Hi! We're a toy moulder, and I want a programmable humanoid robot for children from five up. They key in a string of moves on the remote and it plays them back: glides, walks with a real stride, turns and dances, arms swinging against the legs. It should also follow a hand held in front of it, talk, and show moods with its eyes. Kids must be able to pose head and arms by hand and have the pose stay put, without breaking anything if they force an arm while it's walking.

It stands 400 mm tall and weighs no more than 1.2 kg with cells. On a hard, level floor and fresh cells I want at least 0.12 m/s in a glide. It has to stand on a 10° slope facing any way, in any pose. Expect rough play: it'll be picked up by one arm, and a foot will be shoved with 70 N forward, backward or sideways. It runs on 6 V from ordinary AA cells, and the battery compartment must meet IEC 62115. The infrared remote exists already and sends at 38 kHz, so that's fixed. Indoor use only, no water.

We'd make about 100,000 a year. Factory cost should land near €15 without the remote, so watch every bought unit. Our toolroom builds plain open-and-shut moulds with no sliding cores, and final assembly is people at benches with screwdrivers, so nothing that needs setting or measuring on the line. Can you work out a design?

The designer's answer:

## What rough play does to the legs

At 1.2 kg the robot weighs 12 N. The floor drive is easy; the shove on a foot sizes the structure. With hip and knee axes 178 and 100 mm above the floor, and a 78 mm thigh:

- **Sideways:** 70 N × 178 mm = 12.5 N m bends the hip.
- **Forward or backward:** 70 N × 78 mm = 5.5 N m turns the hip.
- **Lifted by one hand:** 12 N about 185 mm from the torso's side gives 2.2 N m at the shoulder.

## Walking without balancing

A robot that stands on one foot must carry its weight 40 mm to the side of that leg: 12 N × 40 mm = 0.48 N m at the ankle, with motors and sensing to control it. The €15 aim rules that out. Instead, both feet stay on the floor and roll. Together they glide; in turn they swing the free hips and make a stride.

| Choice | Option | Result |
|---|---|---|
| Walking | Motors in hips and ankles | 0.48 N m at each ankle, at least two motors a leg; too dear |
| | **Driven wheels in the feet, free hips** | Two motors in all |
| Flat feet | Rigid legs | Soles tilt 18° at full stride |
| | **Thigh and rear link as a parallelogram** | Boots stay upright |
| Arm swing | A motor in each shoulder | Two more motors and drivers |
| | **Pushrods from the hips** | A pushrod and a crank a side, both moulded |
| Reduction of 120 | Three stages | About 49 teeth on the axle: 34 mm across, on an axle 15 mm above the floor |
| | **Four stages** | 29 teeth, 20.3 mm pitch diameter |

## Hips that swing against each other

Each thigh sits on the 10 mm square of a stub, whose 14 mm journal turns in the pelvis. In the sideways shove the square sees up to 12.5 N m / 167 mm³ = 75 MPa, above the 65 MPa or so at which acetal yields. The stubs are therefore PA6-GF30, which bears about 100 MPa even when moist. A 4 mm hardened steel pin runs through both stubs and 4 mm into each square. It stiffens the journals, but so near its end it can take only a small share at the square's root.

A rocker joins the stubs, so one leg goes back as the other advances. Its balls lie 10 mm from the hip axis and see 5.5 N m / 10 mm = 550 N, hence glass-filled nylon. Its 6 mm necks see 550 N × 3.55 mm / 21 mm³ = 93 MPa, too near the 100 MPa, and must grow thicker. The link, 21 mm behind the knee, holds the boot upright with 70 N × 100 / 21 = 333 N. Its I section of about 39 mm² sees 8.5 MPa, so ABS serves. The ABS post that carries it on the pelvis fails: 333 N × 9.25 mm / 54 mm³ = 57 MPa, above the 45 MPa or so at which ABS yields. It needs a steel core.

The trunk's weight pushes the legs apart. Two scissor springs bring them together: an estimated 0.30 N m at full stride against 0.16 N m from the weight.

## Getting 0.12 m/s from a small motor

A brushed 6 V motor turns at 12,500 rpm. The stages, 31, 31, 43 and 29 teeth on 10-tooth pinions, give 119.8:1, so the axle turns at 104 rpm. On 30 mm tyres that is 0.164 m/s unloaded.

| At each axle | Torque |
|---|---|
| Needed to climb 10°: 12 N × sin 10° / 2 × 15 mm | 0.016 N m |
| Motor, continuous | 0.055 N m |
| Motor, stalled | 0.18 N m |

Stall means 12 N at the tyres. That exceeds the robot's 9.3 N weight, so they slip first. The teeth are sized for 0.5 N m, when a child leans on the robot and shoves it: 49 N on the last wheel, which has module 0.7 and a 6 mm face. A 3 mm steel axle runs in plain bores. A toe roller carries the front; a heel roller, 0.4 mm clear of the floor, catches a backward tip.

## Arms that give way

Each pushrod turns a crank on the shoulder axis. Between crank and arm lie a 24-notch wheel and a spring leaf, so a forced arm clicks round. Lift, elbow and wrist hold by O-rings squeezed by a fifth to a quarter, the neck by a foam washer. An arm of about 55 g, centred 80 mm out, needs 0.04 N m; I expect 0.1 N m from the lift.

## Shells for moulds that only open and shut

Every hollow limb splits lengthwise, so pivots become posts and half bores that need no sliding core. Most slots and close notches lean 3° to 6° where core and cavity meet. Walls are 2 mm, which keeps the mass down. Forearms and hands are symmetric and serve both arms.

| Pieces | Material | Process and what it asks |
|---|---|---|
| Shells, hands, thumbs, links, caps, covers, trim, button, screw keeper, eye mask, sensor hood | ABS | Two-plate moulds; draft; silver pieces, chest plate and eye mask sprayed |
| Visor, sensor windows | Tinted PC | Two-plate moulds |
| Cranks, leaves, wheels, rollers, gear cases | Acetal | Two-plate moulds; cored hubs |
| Fast and axle gears | Acetal | Three-plate moulds, pin gates |
| Pinions, slow gears | PA6 | As above |
| Detent wheels | PA6 | Two-plate moulds |
| Hip stubs, rocker, pushrods | PA6-GF30 | Two-plate moulds |
| Tyres | TPE | Moulded, stripped off the core's lugs |
| Neck washer | Foam | Die-cut |
| Axles | Cold-heading steel | Headed, knurled, nickel plated |
| Cell contacts | Spring steel | Stamped, nickel plated |
| Cell and centring springs | Spring steel | Wound |
| Button spring | Stainless steel | Wound |
| Boards | FR4 | Surface mount |

Bought: motors, speaker, switches, connectors, cells, pins, O-rings, screws and the door's insert.

## Cells, senses and wires

Four AA cells in series lie behind the back door. Two ribs stand 0.55 mm proud of each plus contact, so a reversed cell makes no contact. The door's M3 screw has a 5.6 mm head behind a ring with a 4.8 mm hole: the driver passes and the screw stays in the door.

The chest holds the 38 kHz receiver between two emitters, in a black hood that keeps their direct light out. Twenty-four LED dots make the eyes. Each motor's driver is limited to 1 A, so that two stalled motors stay within the 2 A of the main fuse.

Two wires run to each motor through hip, thigh and knee, with a plug under the hip cover. The arms have no wires. On the main board, battery, speaker and motor plugs differ, and a loop in the battery lead lets the back lie 80 mm off.

## Building it face down

1. Build the foot drives, lay them into the boots, and close the thighs round the knees.
2. Close the pelvis round stubs, springs, pins and rocker; push the legs on.
3. Lay the torso's front face down; add pelvis and arms, and push each crank 7.5 mm outward onto its notched wheel.
4. Plug the leads, close back and head, and fit cells and door.

For service, one screw and one plug free a leg.

## Where it stands against the brief

| Target | Verdict |
|---|---|
| 400 mm tall | Met within 1 mm: ear axis at 366 mm, crown 35 mm above, so 401 mm |
| 1.2 kg | Met by estimate: 945 g with cells |
| 0.12 m/s | Met: 0.164 m/s free, and 0.02 N m of drag costs a ninth |
| Glide, walk, turn, dance | Met in layout; hips have no sensor, so turns are timed and approximate |
| Arms swing against legs | Met |
| Follow a hand, talk, show moods, obey the remote | Hardware provided; to be tested |
| 10° slope, any pose | Missed: about 9° backward with both arms overhead, 8° with both straight back, where it tips over the heel rollers; these turn freely and take the weight off the tyres, so it rolls away sooner; that the idle motors hold 0.016 N m at each axle is still to be measured |
| Poses hold; forced arm survives | To be tested |
| 70 N on a foot | Missed forward and backward: the link posts see 57 MPa, past the yield of ABS. To be tested sideways: the hips' squares see 75 MPa by the sum, and PA6-GF30 bears about 100 MPa, but the pressure on the ABS sockets and bores round the stubs must be worked out first; the hips have no overload release |
| Lifted by one arm | To be tested |
| 6 V from AA cells | Met |
| IEC 62115 | Captive screw provided; to be tested |
| 100,000 a year, no sliding cores | Met: every mould opens in a straight line |
| No setting on the line | To be tested: O-ring and washer friction must come right from the parts alone; the elbow's screw, within reach through its inner cap, must need no adjusting. Caps, ears, screw keeper and other pieces are also cemented on the line: whether yours can do that has to be asked |
| €15 | Not costed; two motors, unpowered arms and shared mouldings serve it, but a priced parts list must show it before release |

## What comes next

Three things hold up the release:

1. Put steel cores in the link posts and thicken the rocker's necks, which the model lacks; work out the pressure on the ABS round the hip stubs; then shove a foot with 70 N forward, backward and sideways, and check whether the glass in the hip stubs wears the pelvis's bores, the rocker's balls and the pushrods' eyes.
2. Set the heel rollers further back, with the heels lengthened round them, until the tyres still carry enough weight at 10°, in the robot's worst pose, to keep it from rolling away. How far has to be worked out from its centre of gravity and the tyres' grip; the feet grow a little heavier. The model that follows doesn't have this change yet.
3. Price the whole parts list against the €15.

design.py (build123d, millimetres) builds the pieces and their assembly, and ends with product, the parts list, where each made piece names the folder of its shop programs. Its other words: bodies: what moves as one, the first standing still; joins: how the copies of a body hold; joints: a tree, each at 0 in the pose drawn; holds_by: the pair that keeps a setting, or hand, or load; stops: copies that meet at the end of a range; loops: pins that close a linkage; couples: gears, screws, belts and cables; followers: pushed along until they touch; rolls: how it runs on the floor; springs: their two ends; cables: drawn only; order: each copy with the way it comes from, and how far; show: about six seconds of the product at work; along: threaded on before the wire is fixed; bends: pressed aside as the other moves; yearly: how many are made in a year; spec: the ratings, loads, sizes and flows of such a product; drives: what moves each axis; tools: tool points with their payload. Part 1 of 5:

FILE: design.py
"""Programmable walking and gliding toy robot, 400 mm. It faces -y; its left is +x."""
import math
from bisect import bisect
from functools import cache
from itertools import accumulate

from build123d import *


# ---------------------------------------------------------------- axes
LEG_X, LEG_Y = 40, -13  # each leg's middle plane; hip and knee axes
HIP_Z, KNEE_Z, ANKLE_Z = 178, 100, 41  # shin and foot are one upright boot: the ankle caps cover a screw
THIGH = HIP_Z - KNEE_Z
LINK_Y = 21  # the link lies this far behind hip and knee
WAIST_Z, SHOULDER_Z, EAR_Z = 207, 299, 366
SHOULDER_X = 80  # lift axis
UPPER_ARM, FOREARM = 56, 66
HIP_SWING, NECK_TURN, LIFT_LEAST, LIFT_MOST, ELBOW_MOST = 18, 30, 8, 50, 90

STRIDE = 6
ARM_CLICKS = {1: 3, -1: -2}  # notches of the shoulder detent, forward
LIFT = {1: 20, -1: 16}
ELBOW = {1: 55, -1: 66}
WRIST = {1: 15, -1: 0}

# ---------------------------------------------------------------- mouldings
WALL = 2
DRAFT, PIN_DRAFT, CORE_DRAFT = 1, 0.7, 0.55
PLAY = 0.25  # between moulded pieces that move
BOND = 0.08  # bond line
RIB, LEAD_IN = 1.3, 0.4
COVE = 0.9  # inside corners between walls
LAND = 0.7  # least thickness of an edge that would run out to a feather
GATE_ROOM = 0.7  # gap beside an edge that carries the vestige of a gate
SHUT_OFF, NOTCH_LEAN = 4, 3  # lean of the sides of slots and of close-fitting notches, in which cavity and core shut on each other

# Posts for 2.6 mm thread-forming screws: the tip of a boss enters the foot of a well
SCREW_D, SCREW_L, LONG_SCREW_L = 2.6, 8, 10
PILOT_D, PILOT_MOST, CLEAR_D = 2.1, 22, 2.9
BOSS_D, BOSS_TIP, POST_D, WELL_D, WELL_FLOOR = 5.4, 1, 8.4, 5.6, 1.8
PIVOT_BORE = 9  # runs on a post
CAP_PEG_D, CAP_PEG_L = 6.6, 3.5

# Friction: ISO 3601 O-rings squeezed by a quarter, and a foam washer under the head squeezed by a third
RING_CORD, RING_GAP = 1.8, 1.35
JOINT_RING, WRIST_RING = 10.6, 8
NECK_WASHER, NECK_GAP = (26.5, 35, 3), 2  # bore, outside, thickness
RING_SEAT = (11, 16.4)  # bore and outside of the tube that bears on a ring

# Half sections, as control points: across (-1 to 1), and out from the parting (0 to 1).
ROUND = [(-1, 0), (-0.99, 0.28), (-0.78, 0.78), (-0.28, 1), (0.28, 1), (0.78, 0.78), (0.99, 0.28), (1, 0)]
FULL = [(-1, 0), (-0.985, 0.33), (-0.86, 0.86), (-0.33, 1), (0.33, 1), (0.86, 0.86), (0.985, 0.33), (1, 0)]
BOXY = [(-1, 0), (-0.98, 0.35), (-0.955, 0.7), (-0.92, 0.95), (-0.7, 1), (0, 1), (0.7, 1), (0.92, 0.95), (0.955, 0.7), (0.98, 0.35), (1, 0)]

# ---------------------------------------------------------------- bought units
# Foot motors
DC_MOTOR_D = 20.1  # can diameter
DC_MOTOR_FLATS = [15.1]  # thickness over the can's flats; none if it is round
DC_MOTOR_BODY = 25  # length of the can and its end cap
DC_MOTOR_CAP = 5  # length of the end cap
DC_MOTOR_TABS = 3  # length of the terminals behind it
DC_MOTOR_SHAFT = 2  # shaft diameter; its knurl is drawn plain
DC_MOTOR_SHAFT_L = 9  # shaft's end from the front
DC_MOTOR_BOSS = 6.1  # boss round the shaft, diameter
DC_MOTOR_BOSS_H = 1.6  # boss height
DC_MOTOR_SCREWS = [-6.2, 6.2]  # threads in the front from the middle, along x
DC_MOTOR_THREAD = 2  # their thread
DC_MOTOR_VENTS = []  # cooling windows in the can, height; none if closed

# Loudspeaker
SPEAKER_D = 28  # outside diameter
SPEAKER_H = 5  # depth over all
SPEAKER_RIM = 2  # width of the gasket on the rim
SPEAKER_RIM_H = 0.6  # gasket thickness
SPEAKER_TRAY = 2.6  # basket depth, rim to floor
SPEAKER_FLOOR = 22  # diameter of the basket's floor
SPEAKER_CUP = 13.5  # magnet cup diameter
SPEAKER_VENT = 2.2  # vents in the floor

# Main switch
SLIDE_SWITCH_L = 12.7  # body length along the travel
SLIDE_SWITCH_W = 6.9  # body width
SLIDE_SWITCH_H = 8  # body height, along the lever
SLIDE_SWITCH_TURN = 0  # 0: lever up from the board, 90: lever level with the board
SLIDE_SWITCH_MID = 4.0  # height of the body's middle above the board
SLIDE_SWITCH_LEVER = 7  # how far the lever stands out
SLIDE_SWITCH_LEVER_X = 4  # lever size along the travel
SLIDE_SWITCH_LEVER_Y = 3  # lever size across
SLIDE_SWITCH_TRAVEL = 4  # travel from one position to the next
SLIDE_SWITCH_WAYS = 2  # positions
SLIDE_SWITCH_PINS = [[-4.7, 0], [0, 0], [4.7, 0]]  # pins' places on the board, x and y
SLIDE_SWITCH_PEGS = []  # x of the frame's solder legs, if it has them
SLIDE_SWITCH_PIN = 1.2  # pin width

# Key under the button
TACT_SWITCH_W = 6  # body, both ways
TACT_SWITCH_H = 7  # height of the button's top over the board
TACT_SWITCH_HB = 3.5  # height of the body over the board
TACT_SWITCH_BUTTON = 3.5  # button diameter
TACT_SWITCH_RIM = 7  # height of the button's round part; below H if a square head for a cap stands on it
TACT_SWITCH_SQ = 0.0  # side of the square head, 0 if none
TACT_SWITCH_PX = 8  # terminals apart along x, middle of hole or pad
TACT_SWITCH_PY = 4.5  # terminals apart along y
TACT_SWITCH_LEG = 0.7  # terminal width
TACT_SWITCH_PIN = 0  # terminal length below the board's top, 0 for surface mount
TACT_SWITCH_SPAN = 9  # width over the terminals

# ---------------------------------------------------------------- head (origin: middle of the ear axis)
# x, bottom, top, front, back
HEAD_HALF = [(0, -36, 35, -31, 37), (12, -35.5, 34, -30, 36), (22, -33.5, 30.5, -26.5, 32), (29, -29, 24.5, -21, 25.5), (32.5, -22, 18, -15.5, 18.5), (34, -14, 13, -12, 13)]
HEAD_FLOOR = -33
EAR_X, EAR_D, EAR_HOLE, EAR_CONE = 35.3, 33, 14, 3
VISOR_OUTLINE = [(-21.5, -30.5, 3), (21.5, -30.5, 3), (24.5, -2, 150), (24.5, 26, 12), (0, 29.8, 70), (-24.5, 26, 12), (-24.5, -2, 150)]
VISOR_T, FACE_WALL, CHIN_Z = 1.4, 2.7, -21
FACE_OPENING = (21.5, 19, 4)  # half width, half height and corner, behind the visor
BAND_OUTLINE = [(4, 18.5), (15, 18, 6), (25, 10.5, 8), (33.5, 9, 2), (37, 5.5, 1), (45, 5.2), (45, -4.5), (25, -5.5, 8), (13, -17.5, 6), (4, -18)]
BAND_T, BAND_SINK, BAND_SCREW = 2.4, 0.5, (0, 0.4)
BAND_FIELD = [(-26, -3.6, 1), (0, -3.1), (26, -3.6, 1), (26, 8.2, 1), (17.5, 7.2, 2), (10.5, 3.9, 2), (-10.5, 3.9, 2), (-17.5, 7.2, 2), (-26, 8.2, 1)]  # sunk between its rims
CROWN_SCREW, FACE_SCREW_X = (0, 28), 27
CROWN_LIP, CROWN_LIP_Y = [(-2.6, 1), (2.6, 1), (0, 4.8)], 20.6  # the mouth of the crown screw's well is a teardrop, whose point ends in a land
SPEAKER_AT, SPEAKER_Y, SPEAKER_PLUG = (0, -11), 24, ((0, 14), -22)
SPEAKER_OPEN = SPEAKER_D - 2 * SPEAKER_RIM
SOUND_SLOTS, SOUND_SLOT_W = [(-9, 14), (-14.5, 20), (-20, 11)], 2.2  # height, length
MASK_FRONT, MASK_T, FACE_BOARD_Y = -23, 1.6, -9
FACE_BOARD = (61, 22, 1.2)
EYE_X, EYE_PITCH, EYE_ROW, EYE_DOT = 12, 4.6, 4.2, 3
EYE_TOPS = (1.4, 4.2, 4.2, 1.4)  # height of the top dot in each column
EYE_DOTS = [(side * EYE_X + (column - 1.5) * EYE_PITCH, top - row * EYE_ROW) for side in (-1, 1) for column, top in enumerate(EYE_TOPS) for row in range(3)]

# ---------------------------------------------------------------- torso (origin: middle of the waist)
# z, right, left, front, back
CHEST_ROWS = [(3, -45.5, 45.5, -44, 39), (9, -46.5, 46.5, -46, 40), (32, -49.5, 49.5, -48, 40), (60, -52, 52, -48, 40), (78, -53.5, 53.5, -46, 40), (91, -54.5, 54.5, -43.5, 40),
              (102, -54.5, 54.5, -40.5, 35), (113, -54, 54, -36, 28), (119, -52, 52, -32.5, 24), (123, -46, 46, -27, 20)]
BELT_ROWS = [(0, -43.5, 43.5, -45, 31), (2, -46.5, 46.5, -48.5, 33), (6, -48.5, 48.5, -50.5, 34), (28, -51, 51, -52, 34), (58, -54, 54, -52, 34)]
BELLY = [(-1, 0), (-0.985, 0.25), (-0.95, 0.55), (-0.8, 0.8), (-0.63, 0.945), (-0.56, 0.965), (-0.3, 1), (0, 1)]
BREAST = [(-1, 0), (-0.985, 0.25), (-0.965, 0.55), (-0.93, 0.82), (-0.8, 0.93), (-0.65, 0.965), (-0.3, 1), (0, 1)]
BELT_SHAPE = [(-1, 0), (-0.985, 0.3), (-0.965, 0.68), (-0.95, 0.76), (-0.84, 0.93), (-0.76, 0.965), (-0.35, 1), (0, 1)]
BACK_LOW = [(-1, 0), (-0.985, 0.25), (-0.95, 0.5), (-0.92, 0.58), (-0.76, 0.96), (-0.73, 1), (-0.68, 1), (-0.6, 1), (0, 1)]
BACK_HIGH = [(-1, 0), (-0.985, 0.25), (-0.965, 0.5), (-0.95, 0.6), (-0.84, 0.96), (-0.81, 1), (-0.76, 1), (-0.7, 1), (0, 1)]
BELT_CUT = [(70, 26), (43, 27, 9), (24, 48, 30), (-8, 52), (-8, 125), (70, 125)]  # out from the parting, z
BREAST_OUTLINE = [(-34, 64, 1), (0, 57, 150), (34, 64, 1), (39.5, 94, 70), (51.5, 115, 2), (45, 120, 3), (-45, 120, 3), (-51.5, 115, 2), (-39.5, 94, 70)]
BREAST_RISE, PLATE_RISE, PLATE_BACK, PLATE_TOP = 2.4, 1.4, -20, 112
PLATE_MIDDLE, PLATE_MIDDLE_RISE = [(-27, 20), (27, 20), (32.5, 70), (-32.5, 70)], 2.1
DIMPLES, DIMPLE = [(-24, 81), (24, 81), (0, 18)], (2.8, 0.5)  # diameter, depth
YOKE_OUTLINE, YOKE_RISE = [(-41, 119.5, 1), (-38, 103, 3), (-27, 97, 6), (27, 97, 6), (38, 103, 3), (41, 119.5, 1), (28, 119.5, 1), (24, 106.5, 9), (-24, 106.5, 9), (-28, 119.5, 1)], 1.1  # round the nape
BACK_FACETS = [((37.5, 40, 24), (19, 40, -3), (48, 24, 0)), ((41.5, 40, 87), (56, 19, 92), (44, 23, 117))]  # three points of each flat on the back's corners
PANEL_OUTLINE, PANEL_DEPTH = [(-33.5, 91.5, 3), (33.5, 91.5, 3), (36, 107, 1), (-36, 107, 1)], 1
BAR_AT, BAR_R, BAR_HALF = (-37.5, 108.5), 5.5, 37.5  # y and z of its axis
BADGE_OUTLINE, BADGE_Y, BADGE_FRAME = [(-7.5, 104, 1), (7.5, 104, 1), (9.5, 115, 1), (-9.5, 115, 1)], -45, (1.2, 0.4)  # the frame's width and height
SENSOR_Z, SENSOR_X, EMITTER_WINDOW, RECEIVER_WINDOW = 98, 17.5, 7, 9
WINDOW_SEAT, WINDOW_FLANGE, WINDOW_L, SHROUD_Y = -38, 1.6, 4.4, -34
WINDOW_FLANGE_T, HOOD_WALL, HOOD_WEB = 1.1, 1.1, (-33.6, -32.2)  # the sensor hood
BUTTON_Z, BUTTON_R, BUTTON_FACE = 82.5, 8.6, -49.5
BUTTON_SEAT, BUTTON_STEM, BUTTON_GAP, KEY_TRAVEL = -40, 3.2, 0.35, 0.25
BUTTON_TRAVEL = BUTTON_GAP + KEY_TRAVEL
COIL_D, COIL_WIRE, COIL_TURNS, COIL_FREE, COIL_FITTED = 5, 0.3, 5, 12.5, 8.5  # the button's spring
COLLAR_ROWS = [(27, 117, 125, -8, 16), (31, 117, 128.5, -10, 19), (36, 117, 128.5, -11, 20), (44, 117, 121.5, -12, 20)]  # x, bottom, top, front, back
NECK_D, NECK_BORE, NECK_FLANGE_D, NECK_COLLAR_D, NECK_LUG = 26, 21, 31, 36, (2.5, 19.3)
TORSO_POSTS = [((0, 115), -11), ((42.5, 60), -20), ((-42.5, 60), -20), ((22.5, 29), -24), ((-7.5, 29), -24)]  # place, and y at which boss and well meet; the last two lie between the cells' springs
NECK_WEB = (12, 5)  # braces the top post: half width, and y of its edge
MAIN_BOARD, MAIN_BOARD_Z, MAIN_BOARD_Y, MAIN_SCREW_X = (72, 36, 1.6), 51, -35, 29
CHEST_BOARD, CHEST_BOARD_Z, CHEST_BOARD_Y, CHEST_SCREWS = (52, 32, 1.6), 90, -27, [(-20, 81), (20, 81)]
BEARING_X, RIB_HALF = 34.7, 11  # ribs that carry the shoulders
THRUST_X, THRUST_T, THRUST_RAMP = 10.3, 2, (-9, -5)  # ribs that keep the cranks on; their tips are ramped
FRONT_CLIPS, BACK_CLIPS, CLIP_Y = [((3, 30.5), 5), ((-24, 71), 2.6), ((7, 71), 4)], [(-9, 61), (9, 61)], (-15, 13)  # forks that keep the wires off the linkage: place and gap; y of their tips

# Boards' screw holes, sockets and wires
MAIN_HOLES, FACE_HOLES = ([(-x, 0), (x, 0)] for x in (MAIN_SCREW_X, FACE_SCREW_X))
CHEST_HOLES = [(x, z - CHEST_BOARD_Z) for x, z in CHEST_SCREWS]
MAIN_SOCKETS = {"battery": (-20, -13.5), "left motor": (5, 13.5), "right motor": (-5, 13.5), "speaker": (23, -13.5), "chest": (-5, -13.5), "face": (11, -13.5)}
CHEST_SOCKET, FACE_SOCKET = (0, -12.6), (0, -6.8)
PH, SH = (2, 3.9, 4.5, 6, 8), (1, 3, 2.9, 4.25, 6.3)  # JST series: pitch, length beyond the pins, width, height, mated height
XH, ZH = (2.5, 4.9, 5.75, 7, 9.8), (1.5, 3, 3.5, 4.5, 5.6)  # likewise; battery and speaker each have a series of their own, so neither fits a motor's socket
LEAD = (1.25, 3.3, 3.3, 6.9, 8.9)  # Molex PicoBlade, wire to wire, likewise
WIRE_D, SIGNAL_D = 1, 0.7

# Battery bay for four IEC LR6 (AA) cells
BACK_Y, DOOR_T = 40, 1.8
CELL_D, CELL_L, CELL_PITCH, BAY_Z, BAY_L, BAY_DEPTH = 14.3, 50.3, 15, 49.5, 57, 15.2
LEDGE_Y = BACK_Y - DOOR_T
BAY_FLOOR = LEDGE_Y - BAY_DEPTH
CELL_Y = BAY_FLOOR + CELL_D / 2 + 0.05
DOOR_OUTLINE = [(-38.5, 90, 1), (-33, 19.5, 1), (-6.5, 19.5), (-6.5, 8.5, 3), (6.5, 8.5, 3), (6.5, 19.5), (33, 19.5, 1), (38.5, 90, 1), (0, 86)]
DOOR_SCREW, DOOR_CUP, DOOR_TAB, DOOR_SWING, DOOR_PLAY = (0, 14.6), 6.9, (6, 83.4, 88.4), 7, 0.2
DOOR_THREAD, DOOR_SCREW_L, INSERT_D, INSERT_L = 3, 5, 4, 4
DOOR_WELL_D, DOOR_CLEAR_D = 6.1, 3.4
PAN_HEADS = {2: (4, 1.6), 3: (5.6, 2.4)}  # ISO 7045: diameter and height, by thread
KEEPER_D, KEEPER_HOLE, KEEPER_T = 8, 4.8, 1.2  # a ring over the screw's head keeps it in the door, as IEC 62115 asks, and passes a PH1 driver
SWITCH_AT = (-27.5, 83.6)
CONTACT_T, CONTACT_W, CONTACT_H, STRAP_H, TANG_W, TANG_L, TANG_BARB = 0.3, 6, 14.6, 3.4, 4, 5, 0.2
CONTACT_FACE = BAY_L / 2 - CONTACT_T - 0.1
POLE_GAP, POLE_RIB, POLE_PROUD = 6.4, (1.6, 10.6), 0.55  # two ribs (width, height) stand proud of each plus contact: only a cell's nub reaches it
CELL_COIL_D, CELL_COIL_WIRE, CELL_COIL_TURNS, CELL_COIL_FREE, CELL_COIL_FITTED = 5, 0.55, 5, 8.9, 2 * CONTACT_FACE - CELL_L  # at each minus pole
CELLS = [((k - 1.5) * CELL_PITCH, (-1) ** k) for k in range(4)]  # x, and the end of the bay at which its plus pole lies
END_CONTACTS, BRIDGE_CONTACTS = [(-1.5 * CELL_PITCH, 1), (1.5 * CELL_PITCH, 1)], [(-CELL_PITCH, -1), (0, 1), (CELL_PITCH, -1)]  # x, and the end of the bay

# ---------------------------------------------------------------- pelvis (origin: middle of the hip axis)
# z, front, back, right, left
PELVIS_ROWS = [(-17.5, -3, 14, -5, 5), (-16, -11, 22, -13, 13), (-12, -17, 30, -20, 20), (-4, -20.5, 36, -24.5, 24.5), (8, -21.5, 38, -27, 27), (29, -21.5, 38, -29.5, 29.5)]
HAUNCH_ROWS = [(15, 2, 22, -24, 24), (21.5, -4, 26, -39, 39), (28.5, -5, 27, -40, 40)]
HIP_BOSS = [(13.5, 10), (13, 26), (11.5, 30.6)]
WAIST_NECK, WAIST_FLANGE, WAIST_GROOVE = (-8, 30, 22), 3, 2.5  # front, back, half width
PELVIS_SCREWS, COVER_SCREW_Z, COVER_MEET = [(-12.5, 21.2), (25, -7.4)], 13.5, -3
LINK_POST_D, LINK_POST_ROOT, LINK_POST_FLARE = 8.2, 10, 10  # the root widens toward the wall by this angle
LINK_POST_CORE = (3.8, 24.5)  # cored from its tip: diameter, and x of the floor
LINK_WEB_T, LINK_WEB_X, LINK_WEB_COVE = 1.8, 10, 0.6  # braces the wall behind each post: thickness, x of its edge, and the radius at its root
COD_OUTLINE = [(-16, 28.5), (-26, 14, 20), (-13, -6.5, 19), (13, -6.5, 19), (26, 14, 20), (16, 28.5)]
COD_CROWN, COD_R = (-26.5, 13), 48
COD_GROOVE = [(-26, 13.5), (-12, 14, 20), (0, 18.5, 14), (12, 14, 20), (26, 13.5), (26, 15.7), (12.4, 16.2, 18), (0, 20.9, 16), (-12.4, 16.2, 18), (-26, 15.7)]
TAIL_OUTLINE, TAIL_CROWN, TAIL_R = [(-19, 28.5), (-10, 5, 2), (10, 5, 2), (19, 28.5)], (40.3, 17), 80

# Hip stubs, rocker, pushrods and shoulder cranks
# They bear 70 N on each foot, forward, backward or sideways
LEVER_X, LEVER_T, STUB_HUB_D, STUB_SHOULDER, STUB_D, STUB_END, STUB_KEY = 8.5, 4.5, 15.6, 22, 14, 45, 10
FORK_R, FORK_END, FORK_HALF, FORK_ROOT, BALL_D, ROCKER_NECK, ROCKER_T = 10, 13.3, 6.4, (6, 12), 8, 6, 5
STEEL_D, HIP_PIN_D, CROSS_PIN_L, ROCKER_PIN_L, ROCKER_RISE, ROCKER_HUB = 3, 4, 70, 55, 4.3, (8.4, -13.6, -2.4)
ROCKER_PIN_Y, PIN_BLOCK = -20.5, (7.5, 4, -13.9)  # the front cover's block holds the pin's loaded end: half width, half height, y of its face
LEVER_R, CRANK_R, ROD_PIN_D, ROD_EYE_D, ROD_X, ROD_T, ROD_W = 13, 12, 4, 8, 13.3, 3.5, 7
ROD_FOOT = (2.2, 9, 12)  # the lower end is thinner, beside the centring spring: thickness, and where its ramp begins and ends
ROD_L = math.hypot(LEG_Y + LEVER_R + CRANK_R, SHOULDER_Z - HIP_Z)
CRANK_X, CRANK_T, CRANK_FACE, CRANK_HUB_D, CRANK_TRAVEL = 10.8, 2.2, 19.2, 11, 7.5  # one push outward puts a crank on its detent wheel and into its pushrod
NOTCHES, DETENT_R, NOTCH_DEPTH, DETENT_W, DETENT_JOURNAL = 24, 10, 0.9, 6.4, 7.6
SPRING_L, SPRING_T, SPRING_SPAN, SPRING_Y, SPRING_PRELOAD = 33, 1.6, 30, 10.3, 0.6
NOSE_RAMP = 2.2  # lifts the leaf as the crank is pushed onto the wheel
# A scissor spring on each stub straddles the pushrod's pin and a rib of the pelvis, and brings the legs together
SCISSOR_WIRE, SCISSOR_R, SCISSOR_BEND, SCISSOR_PITCH, SCISSOR_X, SCISSOR_TIP, SCISSOR_PRELOAD, SCISSOR_TURNS = 1.4, 8.9, 2.8, 1.45, 16.3, 19, 10, 2
SCISSOR_RIB, SCISSOR_SEAT = (17.5, 12.5), 20.1  # y of the rib's edge and x of its tip, past the pushrod; x of the collar that keeps the coil against the pushrod's foot

# ---------------------------------------------------------------- thigh (origin: hip axis, in the leg's middle plane)
# z, front, back, inner, outer
THIGH_ROWS = [(-73, -35, 30, -26.5, 27.5), (-65, -34.5, 30, -23, 24.5), (-50, -33.5, 30.5, -20, 21.5), (-35, -32, 31.5, -23.5, 24.5), (-26, -31, 32, -31, 30),
              (-21, -30, 32, -31, 30.5), (-9, -28, 31, -27, 28), (2, -24, 27, -24, 23.5), (9, -18, 21, -20, 16.5), (14, -9, 12, -16, 8)]
THIGH_SHAPE = [(-1, 0), (-0.98, 0.3), (-0.92, 0.7), (-0.89, 0.8), (-0.82, 0.84), (-0.4, 1), (0.2, 1), (0.6, 0.92), (0.88, 0.68), (0.975, 0.3), (1, 0)]
HIP_FACE = -9
HIP_NOTCH = [(HIP_FACE, 30), (HIP_FACE, -15, 5), (-40, -26.5), (-40, 30)]
KNEE_BARREL = [(12.6, 16.4), (11.8, 28.5)]
THIGH_SCREWS = [(6, -47), (-17, -39), (-15, -3)]
SOCKET_WALL, SOCKET_RIB, WIRE_R, WIRE_WINDOW = 2.4, (6.6, 1.8, -23), 9.3, (2.6, 1.9)  # ribs: y, thickness, lower end; the window passes a lead's plug
# z, right, left, front
SHIELD_ROWS = [(-70, -3, 3, -36.5), (-68, -6.5, 6.5, -37.5), (-62, -8.5, 8.5, -38), (-50, -11.5, 11.5, -37.5), (-39, -13, 13, -36.3), (-34.5, -13, 13, -35.5)]
SHIELD_BACK, SHIELD_GROOVE_Z, SHIELD_PEGS, PEG_D = -27, -39.5, (-43, -61), 3
HIP_COVER_OUTLINE, HIP_COVER_T = [(-17, -21, 4), (21, -21, 4), (19, 7, 9), (-13, 7, 9)], 1.3
HIP_OPENING, HIP_PLUG = [(-10, -18, 3), (11, -18, 3), (11, 5, 6), (-10, 5, 6)], ((0, -11.5), 9)  # under the cover; the motor lead's socket and its seat
LINK_W, LINK_BAR, LINK_DEPTH, LINK_EYE_D, LINK_PIN_L = 18, 10, 8, 12, 28

# ---------------------------------------------------------------- boot (origin: on the floor under the knee)
# z, front, back, inner, outer
SHIN_ROWS = [(34, -29.5, 20, -18, 18), (67, -33, 34, -30, 30), (86.8, -29, 28, -21.5, 21.5)]
SHIN_SHAPE = [(-1, 0), (-0.98, 0.3), (-0.92, 0.6), (-0.88, 0.66), (-0.2, 0.98), (-0.1, 1), (0, 1), (0.1, 0.98), (0.82, 0.62), (0.88, 0.55), (0.97, 0.25), (1, 0)]
GREAVE_ROWS = [(43, -30, -20, -5, 5), (48, -34, -14, -12, 12), (60, -37.5, -10, -18.5, 18.5), (76, -38, -10, -21, 21), (86, -33.5, -12, -19.5, 19.5)]
SOLE_Z = 2
SOLE_ROWS = [(SOLE_Z, -76, 54, -30, 30), (6, -79, 57, -33, 33), (14, -79.5, 57, -33.3, 33.3)]
SOLE_SHAPE = [(-1, 0), (-0.99, 0.3), (-0.94, 0.66), (-0.9, 0.76), (-0.72, 0.97), (-0.64, 1), (0, 1), (0.6, 1), (0.86, 0.85), (0.96, 0.6), (0.993, 0.25), (1, 0)]
FOOT_ROWS = [(8, -75.5, 54.5, -31, 31), (24, -71, 53, -30.5, 30.5), (34, -58, 50, -28.5, 28.5), (43, -39, 45, -24, 24)]
FOOT_SHAPE = [(-1, 0), (-0.99, 0.3), (-0.93, 0.72), (-0.9, 0.8), (-0.6, 0.98), (-0.5, 1), (0, 1), (0.6, 1), (0.88, 0.82), (0.93, 0.7), (0.99, 0.3), (1, 0)]
HEEL_ROWS = [(7, 12, 55.5, -26, 26), (36, 12, 54.5, -25, 25), (55, 12, 38, -17, 17)]
TOE_ROWS = [(7, -76, -55, -16, 16), (12, -80, -55, -19.5, 19.5), (17.5, -82, -55, -25, 25), (22, -77, -55, -21, 21), (25.5, -72, -55, -11, 11)]
STRAP_OUTLINE, STRAP_RISE = [(-90, 25), (-68, 24.5), (-55, 12), (-22, 12), (-57, 33.5), (-90, 34.5)], 1.1
ANKLE_BARREL = [(15.5, -4), (15, 22), (13.8, 31)]
TONGUE_R, TONGUE_X, TONGUE_TOP, TONGUE_ROUND = 26, 16, 15, 14
TONGUE_EDGE = COVE + WALL  # the tongue's edge is rounded, so that its slot leaves the thigh a wall
INSTEP_BLOCK = ([(-33, 39), (-22, 39), (-22, 50), (-32, 50)], 8)  # outline and half width
BOOT_SCREWS = [(-21, 53), (18, 57), (-68, 13.5)]
LUG_SCREWS = [(0, ANKLE_Z), (45, 25)]  # these also clamp the gear case
ROLLER_D, ROLLER_W, ROLLER_PIN_L, ROLLERS = 12, 16, 32, [(-56, 6), (46, 6.4)]  # the heel roller stands clear of the floor and only stops it tipping

# Foot drive (origin: on the axle, in the leg's middle plane)
AXLE_Y, TYRE_D, RIM_D, WHEEL_W, WHEEL_X, TREADS = 20, 30, 25, 7, 17.3, 24
RIM_LUGS, RIM_LUG = 8, (1, 5, 2.2)  # they lie in pockets of the tyre: height, length round the rim, width
DRIVE_TILT = 7
SHIFT, BACKLASH, PINION = 0.35, 0.08, 10
WHEEL_TEETH, MODULES = (29, 43, 31, 31), (0.7, 0.5, 0.5, 0.5)  # from the axle to the motor: 120 to 1; the teeth bear 0.5 N m at the axle, which skids the tyres under a child's weight
MESH_CLOSER = 0.12  # the pins stand closer by the play that the teeth push out of the bores
GEAR_Y = [0, *accumulate(MESH_CLOSER - m * (z + PINION) / 2 for z, m in zip(WHEEL_TEETH, MODULES))]
GEAR_W, SLOW_GEAR_W, AXLE_GEAR_W, GEAR_STEP, FIRST_GEAR_X, PINION_W = 2, 3, 6, 2.4, 3.2, 4
GEAR_X = [1.5, 1.2, FIRST_GEAR_X + GEAR_STEP, FIRST_GEAR_X]  # where each gear begins, from the axle's on
SLOW_WHEEL_X = GEAR_X[2] + GEAR_STEP  # the slow gear's pinion reaches back from here to the plate
FAST_GEAR_L = GEAR_STEP + SLOW_GEAR_W + 0.2
GEAR_ENDS = [SLOW_WHEEL_X + SLOW_GEAR_W, *(x + FAST_GEAR_L for x in GEAR_X[2:])]
AXLE_SEAT_D, AXLE_COLLAR = 3.5, (5, 1)  # the gear passes free over a wheel's knurl, and is pressed up to the collar
GEAR_PIN_D, GEAR_PIN_L, GEAR_PIN_X, SPACER_D = 2, 18, -2.6, 4.1
CASE_PLATE, CASE_WALL, CASE_HALF, CASE_X, CASE_FRONT, CASE_REAR = 2, 1.5, 13.3, 15.5, -58, 12.8
CASE_SCREWS = [(CASE_FRONT - 2.3, 0), (-4, CASE_HALF + 2)]
MOTOR_COLLAR, MOTOR_SCREW_L = 5, 3
LUG_HOLE, LUG_SLOT = BOSS_D + 0.1, 0.8  # the ankle's hole locates the gear plate; the heel's is this much longer, along the line between them
PRESS, PINION_PRESS, TYRE_STRETCH = 0.09, 0.04, 0.8  # on diameter: the axle and the motor's shaft, both knurled, into plastic; a tyre onto its rim
WHEEL_BORE_L = 5.7  # blind: the axle's end stops the wheel
AXLE_L = 2 * (WHEEL_X + WHEEL_BORE_L)

# ---------------------------------------------------------------- arm (origins: lift axis, elbow axis, wrist)
# z, inner, outer, front, back
HOOD_ROWS = [(-10, -25, -22.6, -6, 6), (-3, -25, -22.4, -13, 13), (6, -25, -22.2, -17, 17), (13, -25, -18.5, -18, 18), (20, -25, -11, -15, 15), (24, -25, -9, -10, 10), (26, -24.5, -11, -5, 5)]
HOOD_SCREW, HOOD_ROOM = (-19.4, 19), [(10.5, -23.4, -22, -15, 15), (13, -23.4, -20.4, -15.5, 15.5), (20, -23.4, -13.2, -12.5, 12.5), (24.3, -23.2, -11.4, -6, 6)]
SHAFT_D, SHAFT_FLANGE, SHAFT_SQUARE, SQUARE_X = 14, (18, 49.6, 51.6), 8.4, (27, 34.5)  # x from the robot's middle
TONGUE_HALF, EYE_R, EYE_HALF = 6.5, 9.5, 9
UPPER_ROWS = [(-50, -13, 13, -6, 6), (-44, -15, 15, -11.4, 11.4), (-40, -16.5, 16.5, -14.6, 14.6), (-30, -19.3, 19.3, -18, 18), (-14, -21.5, 21.5, -19.5, 19.5), (0, -21.5, 21.5, -19.5, 19.5),
              (9, -19.5, 19.5, -17.8, 17.8), (16, -14.4, 14.4, -13.2, 13.2), (20, -8, 8, -7.4, 7.4), (21.3, -3.6, 3.6, -3.4, 3.4)]
SHOULDER_CAP_D, SHOULDER_CAP_Y, BACK_PAD, UPPER_SCREW = 31, 17.3, (10.5, 20.4), (0, -29)
# z, front, back, inner, outer
FOREARM_ROWS = [(-FOREARM, -15.5, 15.5, -14, 14), (-59, -19.5, 19.5, -18.5, 18.5), (-45, -21.5, 21.5, -20.5, 20.5), (-28, -19.5, 19.5, -19, 19), (-16, -14.6, 14.6, -16, 16), (-12, -11.4, 11.4, -14.5, 14.5), (-6, -6, 6, -12.5, 12.5)]
ELBOW_R, KNUCKLE_X, ELBOW_X, FOREARM_SCREW = 11.5, 6, 18, (0, -42)
VAMBRACE, CUFF, FOREARM_RISE = [(-9, -52, 7), (9, -52, 7), (12, -30, 30), (7, -15.5, 4), (-7, -15.5, 4), (-12, -30, 30)], (-61.5, -56.5), 0.7  # raised on the outer side; round the wrist
DRIVER_HOLE = 3.4  # in the inner elbow cap, over the screw that sets the friction
ELBOW_LUG, KNUCKLE_RIB = (1.5, 8.2), 22  # half width and reach of the stop lugs; reach of the ribs
WRIST_D, WRIST_FLANGE_D = 8, 14
PALM_HALF, PALM_L, PALM_BACK, PALM_FRONT = 14.5, 20, 10, -9
PALM_CUT = [(-12, -9), (-6, -9, 3), (2, -15, 8), (3.2, -19.3), (7, -19.6), (11, -19.3), (11, -24), (-12, -24)]
FINGER_PITCH, FINGER_T = 6.8, 4.6
FINGER_PATH = [(7.4, -17, 0), (6.6, -22.2, 0), (2, -28.6, 0), (0.3, -30.5, 0.3), (-3.4, -32.7, 0.3), (-6.5, -33.6, 0), (-21, -36.6, 0)]  # x, z, swell
THUMB_OUTLINE, THUMB_W = [(7.95, -2.2), (-7.6, -2.2), (-16.5, -11, 4), (-16.5, -18, 2), (-12.5, -26, 2.4), (-7.5, -24, 2.4), (-9.5, -16.5, 1), (-5, -9), (7.95, -9)], 6.6
THUMB_GATE = (2, 2.4)  # half sizes of the pockets in the palm that take the vestige of the thumb's gate
THUMB_POCKETS = [[(-7.5, -5.5, 0.6), (-14.5, -12, 0.6), (-14.5, -15, 0.6), (-11, -15, 0.6), (-6, -7.5, 0.6)], [(-14.3, -17.5, 0.5), (-11.7, -23, 0.5), (-10.2, -22.4, 0.5), (-11.5, -17.5, 0.5)]]
KNEE_CAP_D, ANKLE_CAP_D = 23.6, 27.6


# ================================================================ modelling aids
def slope(angle):
    return math.tan(math.radians(angle))


def polar(r, angle):
    return r * math.cos(math.radians(angle)), r * math.sin(math.radians(angle))


def spin(point, angle):
    c, s = polar(1, angle)
    return c * point[0] - s * point[1], s * point[0] + c * point[1]


def both(half):
    """A symmetric half section from its first quarter."""
    return half + [(-a, b) for a, b in half[-2::-1]]


def rect(x0, x1, y0, y1, r=0):
    return [(x0, y0, r), (x1, y0, r), (x1, y1, r), (x0, y1, r)]


def around(at, half_x, half_y, r=0):
    return rect(at[0] - half_x, at[0] + half_x, at[1] - half_y, at[1] + half_y, r)


def along(axis, side=1, at=(0, 0), height=0.0):
    """The plane that looks along x, y or z, either way; at holds the two other coordinates."""
    origin = list(at)
    origin.insert("xyz".index(axis), side * height)
    return Plane(origin=tuple(origin), x_dir=(0, 1, 0) if axis == "x" else (1, 0, 0), z_dir=tuple(side * (axis == c) for c in "xyz"))


def smooth(rows, count):
    """Rows at even steps, on curves that pass through the given ones and never overshoot them."""
    steps = [math.hypot(b[0] - a[0], max(abs(v - u) for u, v in zip(a[1:], b[1:]))) for a, b in zip(rows, rows[1:])]
    rates = [[(v - u) / h for u, v in zip(a, b)] for a, b, h in zip(rows, rows[1:], steps)]
    leans = [rates[0], *([2 * p * q / (p + q) if p * q > 0 else 0 for p, q in zip(a, b)] for a, b in zip(rates, rates[1:])), rates[-1]]
    run, out = [0, *accumulate(steps)], []
    for i in range(count):
        s = i * run[-1] / (count - 1)
        k = min(bisect(run, s), len(steps)) - 1
        t, h = (s - run[k]) / steps[k], steps[k]
        out.append([(1 + 2 * t) * (1 - t) ** 2 * a + t * (1 - t) ** 2 * h * p + t * t * (3 - 2 * t) * b + t * t * (t - 1) * h * q
                    for a, b, p, q in zip(rows[k], rows[k + 1], leans[k], leans[k + 1])])
    return out


def shrunk(rows, inset):
    """The rows of a body that lies inset inside theirs on all sides."""
    moved, ways = [], (-1, 1, 1)
    for k, row in enumerate(rows):
        before, after = rows[max(k - 1, 0)], rows[min(k + 1, len(rows) - 1)]
        grow = [way * (v - u) / (after[0] - before[0]) for way, u, v in zip(ways, before[1:], after[1:])]
        mean = sum(grow) / 3
        shift = inset * mean / math.hypot(1, mean)
        moved.append([row[0] + shift, *(v + way * (g * shift - inset * math.hypot(1, g)) for v, way, g in zip(row[1:], ways, grow))])
    ends, caps = (rows[0][0] + inset, rows[-1][0] - inset), []
    for t in ends:
        k = min(max(bisect([r[0] for r in moved], t), 1), len(moved) - 1)
        a, b = moved[k - 1], moved[k]
        caps.append([u + (v - u) * (t - a[0]) / (b[0] - a[0]) for u, v in zip(a, b)])
    return [caps[0], *(r for r in moved[1:-1] if ends[0] + 0.3 < r[0] < ends[1] - 0.3), caps[1]]


def form(rows, shape, axes, side, inset=0.0, facets=False, past=1.0, last_shape=None, count=16, draft=0.0):
    """Half of a sculpted body, lofted through rows (place, from, to, depth on the minus side, depth on the plus side).
    axes names the directions: along, across, out from the parting. It reaches a little past the parting, and its ends lean by the draft."""
    first, last = rows[0][0], rows[-1][0]
    rows = [(*r[:3], abs(r[4 if side > 0 else 3])) for r in rows]
    if not facets:
        rows = smooth(rows, 40)
    if inset:
        rows = shrunk(rows, inset)
    sections = []
    for t, a0, a1, depth in rows if facets else smooth(rows, count):
        share = min(max((t - first) / (last - first), 0), 1)
        unit = [(a + (c - a) * share, b + (d - b) * share) for (a, b), (c, d) in zip(shape, last_shape or shape)]
        poles = [Vector((a0 + a1) / 2 + a * ((a1 - a0) / 2 - b * depth * slope(draft)), b * depth) for a, b in unit]
        for end, near in ((0, 1), (-1, -2)):
            poles[end] += (poles[end] - poles[near]) * ((past + abs(inset) / 4) / poles[near].Y)
        lean = slope(DRAFT) * (1 - 2 * (t - rows[0][0]) / (rows[-1][0] - rows[0][0]))
        points = [Vector(*((t + lean * p.Y, p.X, side * p.Y)[axes.index(c)] for c in "xyz")) for p in poles]
        curve = Edge.make_bspline(points, [0] * 3 + list(range(len(points) - 2)) + [len(points) - 3] * 3, 3)
        sections.append(Wire([curve, Edge.make_line(points[-1], points[0])]))
    return Solid.make_loft(sections, ruled=facets)


def outline(corners, grow=0.0):
    """A closed outline through corners (x, y) or (x, y, radius), moved outward by grow."""
    points = [Vector(c[0], c[1]) for c in corners]
    turning = math.copysign(1, sum(a.cross(b).Z for a, b in zip(points, points[1:] + points[:1])))
    marks = []
    for k, corner in enumerate(corners):
        u, v = (points[k] - points[k - 1]).normalized(), (points[(k + 1) % len(points)] - points[k]).normalized()
        tip = points[k] + Vector(u.Y + v.Y, -u.X - v.X) * (turning * grow / (1 + u.dot(v)))
        bend = math.atan2(u.cross(v).Z, u.dot(v))
        r = max(corner[2] + grow * turning * math.copysign(1, bend), 0.2) if corner[2:] and corner[2] else 0
        lead = r * abs(math.tan(bend / 2))
        marks.append((tip - u * lead, tip + (v - u).normalized() * (r / math.cos(bend / 2) - r), tip + v * lead) if r else (tip,))
    edges = []
    for mark, following in zip(marks, marks[1:] + marks[:1]):
        edges += [Edge.make_three_point_arc(*mark)] if len(mark) > 1 else []
        edges.append(Edge.make_line(mark[-1], following[0]))
    return Wire(edges)


def prism(corners, axis, start, end, draft=DRAFT, grow=0.0):
    """An outline in the two other coordinates, extruded along an axis; it narrows on its way by the draft."""
    plane, way = {"x": (Plane.YZ, 1), "y": (Plane.XZ, -1), "z": (Plane.XY, 1)}[axis]
    narrow = abs(end - start) * slope(draft)
    return Solid.make_loft([plane.offset(way * h).location * outline(corners, g) for h, g in ((start, grow), (end, grow - narrow))], ruled=True)


def turned(profile, plane, closed=True):
    """A profile of (radius, height) revolved about the plane's normal; closed to the axis, or else a ring."""
    points = [(0, profile[0][1])] * (closed and profile[0][0] > 0) + list(profile) + [(0, profile[-1][1])] * (closed and profile[-1][0] > 0)
    section = Face(Wire.make_polygon([(r, 0, h) for r, h in points]))
    return plane.location * Solid.revolve(section, 360, Axis.Z)


def peg(d, start, end, plane, draft=PIN_DRAFT):
    """A round of diameter d at start that narrows toward end by the draft."""
    return turned([(d / 2, start), (d / 2 - abs(end - start) * slope(draft), end)], plane)


def bore(d, start, end, plane, draft=0.0):
    """A hole from start to end, with a lead-in at its mouth."""
    way, r = math.copysign(1, end - start), d / 2
    return turned([(r + LEAD_IN + 0.1, start - way * 0.1), (r, start + way * LEAD_IN), (r - abs(end - start) * slope(draft), end)], plane)


def rounded(solid, axis, side, r=COVE):
    """A solid with the rim of its end face on that side rounded."""
    way = Axis((0, 0, 0), along(axis, side).z_dir)
    end = solid.faces().sort_by(way)[-1]
    return solid.fillet(r, [edge for edge in end.edges() if abs((edge @ 1 - edge @ 0).dot(way.direction)) < 1e-6])


def roots(body, plane, d, past):
    """The edges along which a drafted round of diameter d, on the plane's normal, meets a wall beyond that height."""
    local = lambda edge: [plane.to_local_coords(edge @ t) for t in (0, 0.3, 0.7, 1)]
    return [edge for edge in body.edges() if all(p.Z > past and -0.01 < math.hypot(p.X, p.Y) - d / 2 < 0.5 for p in local(edge))]


def gate_flat(r, start, end):
    """Takes a flat off a rim of that radius round z, so that the gate's vestige stays clear of the rim's seat."""
    past = math.copysign(0.1, end - start)
    return prism(rect(r + BOND - GATE_ROOM, r + 2, -r, r), "z", start - past, end + past, -DRAFT)


def slab(body, z, half=2):
    """The body's section at a height, drawn out upward and downward."""
    (cut,) = body.intersect(Plane.XY.offset(z)).faces()
    return Solid.extrude(Pos(0, 0, -half) * cut, (0, 0, 2 * half))


def beyond(axis, side, level=0.0):
    """All that lies past the parting of the half on that side."""
    return prism(rect(-300, 300, -300, 300), axis, side * level, -side * 90, 0)


def reach(body, plane):
    """How far it is from the plane's origin to the far face of a body."""
    return max(plane.to_local_coords(point).Z for point, _ in body.find_intersection_points(Axis(plane.origin, plane.z_dir)))


def hollow(skin, room, axis, side, standing=()):
    """A half shell: the skin less its room, in which posts and ribs stand, cut off at the parting."""
    with BuildPart() as space:
        add(room)
        if standing:
            add(list(standing), mode=Mode.SUBTRACT)
    with BuildPart() as shell:
        add(skin)
        add(space.part, mode=Mode.SUBTRACT)
        add(beyond(axis, side), mode=Mode.SUBTRACT)
        proud = [s for s in standing if along(axis, side).to_local_coords(s).bounding_box().min.Z < -0.01]
        if proud:
            add([s & beyond(axis, side) for s in proud])
    return shell.part


def boss(plane, tip=BOSS_TIP):
    """Stands on the plane's side of a joint and takes the thread."""
    return peg(BOSS_D, -tip, 70, plane, -PIN_DRAFT)


def post(plane, start=0.0):
    """The outside of a screw well, or of a pivot."""
    return peg(POST_D, start, 70, plane, -PIN_DRAFT)


def tap_hole(start, end, plane):
    return bore(PILOT_D, start, end, plane, CORE_DRAFT)


def pilot(plane, room, tip=BOSS_TIP, short=0.3):
    """Cores a boss down to the wall that it stands on."""
    return tap_hole(-tip, min(reach(room, plane) - short, PILOT_MOST - tip), plane)


def pin_seat(d, start, end, plane):
    """A drafted hole that has the diameter d at its far end."""
    return bore(d + 2 * abs(end - start) * slope(CORE_DRAFT), start, end, plane, CORE_DRAFT)


def well(plane, tip=BOSS_TIP, d=WELL_D, clear=CLEAR_D):
    """The way of a screw from outside: room for its head, its clearance hole, and the seat of the boss's tip."""
    seat = [(BOSS_D / 2 + 0.3, -0.2), (BOSS_D / 2 + 0.08, tip), (clear / 2, tip)] if tip else [(clear / 2, -0.2)]
    return turned([*seat, (clear / 2, tip + WELL_FLOOR), (d / 2, tip + WELL_FLOOR), (d / 2 + 70 * slope(PIN_DRAFT), 72)], plane)


def cap_seat(plane, face):
    """For a cap's peg."""
    r = CAP_PEG_D / 2 + BOND
    return turned([(r + LEAD_IN, face + 0.1), (r, face - LEAD_IN), (r - 0.05, face - CAP_PEG_L - 0.5)], plane)


def cap_socket(plane, face):
    """A cap's seat that goes on as a core, to near the end of the screw's hole from the other side."""
    r, floor = WELL_D / 2, face - CAP_PEG_L - 0.5
    core = [peg(2 * r, floor + 0.1, SCREW_L + 1.5, plane, DRAFT)] if floor > SCREW_L + 2 else []
    return [cap_seat(plane, face), *core]

def lead_holder(place, root):
    """The pillar that holds a lead's socket on z = 0, and its pocket; a slot for the wires opens toward -y, and cores it down to its root."""
    half = ((LEAD[0] + LEAD[1]) / 2, LEAD[2] / 2)
    pillar = prism(around((0, 0), *half, 0.1), "z", 5, -root - 5, -PIN_DRAFT, RIB)
    pocket = prism(around((0, 0), *half), "z", 0, 6, -PIN_DRAFT, BOND) + prism(rect(-1.3, 1.3, -6, 1), "z", -root, 6, -PIN_DRAFT)
    return place * pillar, place * pocket


def ring_seat(plane, start, lip=0.7):
    """The tube round a pivot that bears on a friction ring, which its lip keeps in the middle, or on the other link."""
    inner, outer, lean = RING_SEAT[0] / 2, RING_SEAT[1] / 2, 25 * slope(PIN_DRAFT)
    rim = [(JOINT_RING / 2 + RING_CORD + 0.05, start), (JOINT_RING / 2 + RING_CORD + 0.1, start - lip)] if lip else []
    return turned([(inner, start), *rim, (outer, start - lip), (outer + lean, start + 25), (inner - lean, start + 25)], plane, closed=False)


def mirrored(piece):
    with BuildPart() as other:
        add(piece.mirror(Plane.YZ))
    return other.part


# ================================================================ legs
@cache
def thigh_form(side, inset=0.0):
    return form(THIGH_ROWS, THIGH_SHAPE, "zyx", side, inset, count=24)


@cache
def thigh_body(side, inset=0.0):
    (r0, x0), (r1, x1) = KNEE_BARREL
    with BuildPart() as body:
        add(thigh_form(side, inset))
        if inset:
            fillet(body.faces().sort_by(Axis.Z)[0].edges().filter_by(GeomType.LINE, reverse=True), COVE)
        if side < 0:
            add(prism(HIP_NOTCH, "y", -50, 50, 0, inset), mode=Mode.SUBTRACT)
            if inset:
                fillet(body.edges(Select.NEW).filter_by(GeomType.LINE, reverse=True), COVE)
        barrel = turned([(r0 - inset, x0 - inset), (r1 - inset, x1 - inset)], along("x", side, (0, -THIGH)))
        add(rounded(barrel, "x", side) if inset else barrel)
    return body.part


def thigh_openings(side):
    """The slot for the boot's tongue, the notch for the link's knuckle, whose lower edge is the hip's stop, and the shield's peg holes."""
    knee = rounded(peg(2 * TONGUE_R + 0.9, KNEE_BARREL[0][1], -3, along("x", side, (0, -THIGH)), -NOTCH_LEAN), "x", side, TONGUE_EDGE)
    edge = [spin((y, 0.15 - LINK_EYE_D / 2), -HIP_SWING) for y in (LINK_Y - 6.5, 45)]
    notch = [(*edge[0], 2), edge[1], (45, 25), (LINK_Y - 12, 25)]
    depth = LINK_W / 2 + 1 if side > 0 else -HIP_FACE + 1
    knuckle = prism(notch, "x", side * depth, -side, -NOTCH_LEAN, -0.07)
    return [knee, knuckle, *(peg(PEG_D + 2 * BOND, 26, 40, along("y", -1, (0, z)), 0) for z in SHIELD_PEGS)]


@cache
def make_left_thigh_outer():
    room, knee = thigh_body(1, WALL), along("x", 1, (0, -THIGH))
    screws = [along("x", 1, at) for at in THIGH_SCREWS]
    with BuildPart() as half:
        add(hollow(thigh_body(1), room, "x", 1, [boss(p) for p in screws]))
        add(thigh_openings(1), mode=Mode.SUBTRACT)
        add([peg(POST_D, 0, KNEE_BARREL[1][1] - 1, knee, -PIN_DRAFT), peg(BOSS_D, 0, -BOSS_TIP, knee)])
        add([*(pilot(p, room) for p in screws), tap_hole(-BOSS_TIP, SCREW_L, knee)], mode=Mode.SUBTRACT)
        add(cap_socket(knee, KNEE_BARREL[1][1]), mode=Mode.SUBTRACT)
        add(prism(HIP_OPENING, "x", 15, 40, -PIN_DRAFT), mode=Mode.SUBTRACT)
    return half.part


@cache
def make_left_thigh_inner():
    """Two deep ribs brace the socket of the stub's key; the motor lead's socket stands between them."""
    knee, floor = along("x", -1, (0, -THIGH)), STUB_END - LEG_X
    screws = [along("x", -1, at) for at in THIGH_SCREWS]
    rib_y, rib_t, rib_end = SOCKET_RIB
    pillar, pocket = lead_holder(along("x", 1, *HIP_PLUG).location, HIP_PLUG[1] - HIP_FACE - WALL - 0.5)
    braces = [prism(stub_key(), "x", floor + WELL_FLOOR, HIP_FACE, -PIN_DRAFT, SOCKET_WALL), pillar,
              *(prism(rect(y - rib_t / 2, y + rib_t / 2, rib_end, 0), "x", floor, -35, -CORE_DRAFT) for y in (rib_y, -rib_y))]
    with BuildPart() as half:
        add(hollow(thigh_body(-1), thigh_body(-1, WALL), "x", -1, [*map(post, screws), *braces]))
        add(thigh_openings(-1), mode=Mode.SUBTRACT)
        add(peg(POST_D, 0, KNEE_BARREL[1][1] - 1, knee, -PIN_DRAFT))
        add([*(well(p) for p in (*screws, knee)), cap_seat(knee, KNEE_BARREL[1][1]), pocket], mode=Mode.SUBTRACT)
        add([prism(stub_key(), "x", floor, HIP_FACE - 1, -PIN_DRAFT, 0.08), prism(stub_key(), "x", HIP_FACE - 0.1, HIP_FACE + 0.6, 45, 0.9)], mode=Mode.SUBTRACT)
        add([peg(CLEAR_D, floor - 1, floor + 3, along("x"), 0), prism(around((0, WIRE_R + 0.4), *WIRE_WINDOW, 0.6), "x", HIP_FACE - 1, HIP_FACE + 3, PIN_DRAFT)], mode=Mode.SUBTRACT)
    return half.part


def make_right_thigh_outer():
    return mirrored(make_left_thigh_outer())


def make_right_thigh_inner():
    return mirrored(make_left_thigh_inner())


@cache
def make_left_hip_cover():
    """The hip screw holds it by a post that stands on the thigh's socket; a lip in the opening keeps it from turning."""
    screw, within, low = along("x", 1, (0, 0), STUB_END - LEG_X + WELL_FLOOR), thigh_form(1, -HIP_COVER_T / 2), HIP_OPENING[0][1]
    with BuildPart() as cover:
        add(thigh_form(1, -HIP_COVER_T) & prism(HIP_COVER_OUTLINE, "x", 10, 40))
        add(thigh_form(1, -BOND), mode=Mode.SUBTRACT)
        add([post(screw) & within, prism(rect(-6.5, 7.5, low + 0.1, low + 0.1 + RIB, 0.4), "x", 25, 40, -PIN_DRAFT) & within])
        add(well(screw, 0), mode=Mode.SUBTRACT)
    return cover.part


def make_right_hip_cover():
    return mirrored(make_left_hip_cover())


def make_thigh_shield():
    rows = [(z, x0, x1, front - SHIELD_BACK, 0) for z, x0, x1, front in SHIELD_ROWS]
    shape = lambda inset: Pos(0, SHIELD_BACK, 0) * form(rows, FULL, "zxy", -1, inset)
    seat = thigh_form(1, -BOND) - beyond("x", 1)
    with BuildPart() as shield:
        add(shape(0))
        add(prism(around((0, SHIELD_GROOVE_Z), 20, 0.5), "y", -25, -45, -2 * DRAFT) - shape(0.4), mode=Mode.SUBTRACT)
        add([seat, seat.mirror(Plane.YZ)], mode=Mode.SUBTRACT)
        add([peg(PEG_D, -SHIELD_BACK + 8, -SHIELD_BACK + 2, along("y", -1, (0, z))) for z in SHIELD_PEGS])
    return shield.part


def make_link():
    """Origin: the upper eye. An I section, with its web on the parting."""
    bar = rect(-LINK_DEPTH / 2, LINK_DEPTH / 2, -THIGH, 0)
    pocket = rect(1.5 - LINK_DEPTH / 2, LINK_DEPTH / 2 - 1.5, 5 - THIGH, -1 - LINK_EYE_D / 2, 1.5)
    eyes = [((0, 0), LINK_EYE_D, LINK_POST_D), ((0, -THIGH), LINK_DEPTH + 0.6, STEEL_D)]
    with BuildPart() as link:
        for side in (1, -1):
            add([prism(bar, "x", 0, side * LINK_BAR / 2), *(peg(d, 0, LINK_W / 2, along("x", side, at), DRAFT) for at, d, _ in eyes)])
            add(rounded(prism(pocket, "x", side * (LINK_BAR / 2 + 1), side * 0.9), "x", -side), mode=Mode.SUBTRACT)
            add([bore(d + PLAY + 0.1, LINK_W / 2, 0, along("x", side, at), CORE_DRAFT) for at, _, d in eyes], mode=Mode.SUBTRACT)
    return link.part


@cache
def boot_body(inset=0.0):
    """The half toward +x; the other is its mirror image."""
    top = KNEE_Z + TONGUE_TOP
    tongue = [(-TONGUE_R, 78), (TONGUE_R, 78), (TONGUE_R, top, TONGUE_ROUND), (-TONGUE_R, top, TONGUE_ROUND)]
    with BuildPart() as body:
        add(form(FOOT_ROWS, FOOT_SHAPE, "zyx", 1, inset, facets=True))
        if not inset:
            add(form(FOOT_ROWS, FOOT_SHAPE, "zyx", 1, -STRAP_RISE, facets=True) & prism(STRAP_OUTLINE, "x", -3, 40))
        add(form(SOLE_ROWS, SOLE_SHAPE, "zyx", 1, inset, facets=True, past=1.6))
        add(form(TOE_ROWS, FULL, "zyx", 1, inset, facets=True, past=2.2))
        add(form(HEEL_ROWS, BOXY, "zyx", 1, inset, facets=True, past=1.9))
        add(form(SHIN_ROWS, SHIN_SHAPE, "zyx", 1, inset, facets=True, past=2.5))
        add(form(GREAVE_ROWS, ROUND, "zyx", 1, inset, past=2.8, count=10))
        barrel = turned([(r - inset, x - inset) for r, x in ANKLE_BARREL], along("x", 1, (0, ANKLE_Z)))
        add(rounded(barrel, "x", 1) if inset else barrel)
        if not inset:
            add(prism(INSTEP_BLOCK[0], "x", -0.5, INSTEP_BLOCK[1]))
        add(rounded(prism(tongue, "x", -0.7 - inset, TONGUE_X - inset, DRAFT, -inset), "x", 1, TONGUE_EDGE - inset))
    return body.part


@cache
def boot_shell():
    """What both halves share: the knee's bearing, the seats of the link's and the rollers' pins, and the slots."""
    knee, link = along("x", 1, (0, KNEE_Z)), along("x", 1, (LINK_Y, KNEE_Z))
    rollers = [along("x", 1, at) for at in ROLLERS]
    cheek, hub = LINK_W / 2 + PLAY, ROLLER_W / 2 + PLAY
    bearing = PIVOT_BORE + 3.4
    standing = [peg(bearing, TONGUE_X - 5, TONGUE_X, knee, -DRAFT), peg(STEEL_D + 4, cheek, TONGUE_X, link, -DRAFT), *(peg(STEEL_D + 3.4, hub, 40, p, -PIN_DRAFT) for p in rollers)]
    with BuildPart() as room:
        add(boot_body(WALL))
        add(standing, mode=Mode.SUBTRACT)
        fillet(roots(room, knee, bearing, TONGUE_X - 4), COVE)
    slot = lambda corners, depth: prism(corners, "x", depth, -1, -SHUT_OFF)
    slots = [slot(rect(-13.8, 35, KNEE_Z + 6.2, KNEE_Z + 25), cheek) + slot(rect(LINK_Y - 6.8, 35, KNEE_Z - 6.3, KNEE_Z + 20), cheek),
             slot(rect(AXLE_Y - 22.5, AXLE_Y + 12.5, -2, SOLE_Z + WALL + 0.6), WHEEL_X + WHEEL_W + 1),
             *(slot(rect(y - ROLLER_D / 2 - 0.5, y + ROLLER_D / 2 + 0.5, -2, SOLE_Z + WALL + 0.8), hub) for y, _ in ROLLERS)]
    holes = [bore(PIVOT_BORE, TONGUE_X, TONGUE_X - 6, knee, PIN_DRAFT), pin_seat(STEEL_D + 0.05, cheek, LINK_PIN_L / 2 + 0.3, link),
             *(pin_seat(STEEL_D + 0.05, hub, ROLLER_PIN_L / 2 + 0.3, p) + peg(STEEL_D - 0.4, hub, reach(boot_body(WALL), p) - 1, p) for p in rollers)]
    return room.part, slots, holes


def boot_posts():
    """Planes of the plain screws, and of the two that also clamp the gear case's lugs."""
    return [along("x", 1, at) for at in BOOT_SCREWS], [along("x", 1, at, CASE_PLATE / 2) for at in LUG_SCREWS]


@cache
def make_left_boot_outer():
    (room, slots, holes), (plain, (ankle, heel)) = boot_shell(), boot_posts()
    with BuildPart() as half:
        add(hollow(boot_body(), room, "x", 1, [*map(boss, plain), post(ankle), peg(BOSS_D + 1, 0, 40, heel, -CORE_DRAFT)]))
        add(slots, mode=Mode.SUBTRACT)
        add([peg(BOSS_D, 0, -CASE_PLATE - BOSS_TIP, p) for p in (ankle, heel)])
        add([*holes, *(pilot(p, boot_body(WALL)) for p in plain), pilot(heel, boot_body(WALL), CASE_PLATE + BOSS_TIP), tap_hole(-CASE_PLATE - BOSS_TIP, SCREW_L, ankle)], mode=Mode.SUBTRACT)
        add(cap_socket(ankle, ANKLE_BARREL[-1][1] - CASE_PLATE / 2), mode=Mode.SUBTRACT)
    return half.part


@cache
def make_right_boot_inner():
    (room, slots, holes), (plain, lugs) = boot_shell(), boot_posts()
    with BuildPart() as half:
        add(hollow(boot_body(), room, "x", 1, [post(p) for p in plain + lugs]))
        add(slots, mode=Mode.SUBTRACT)
        add([*holes, *(well(p) for p in plain + lugs), cap_seat(lugs[0], ANKLE_BARREL[-1][1] - CASE_PLATE / 2)], mode=Mode.SUBTRACT)
    return half.part
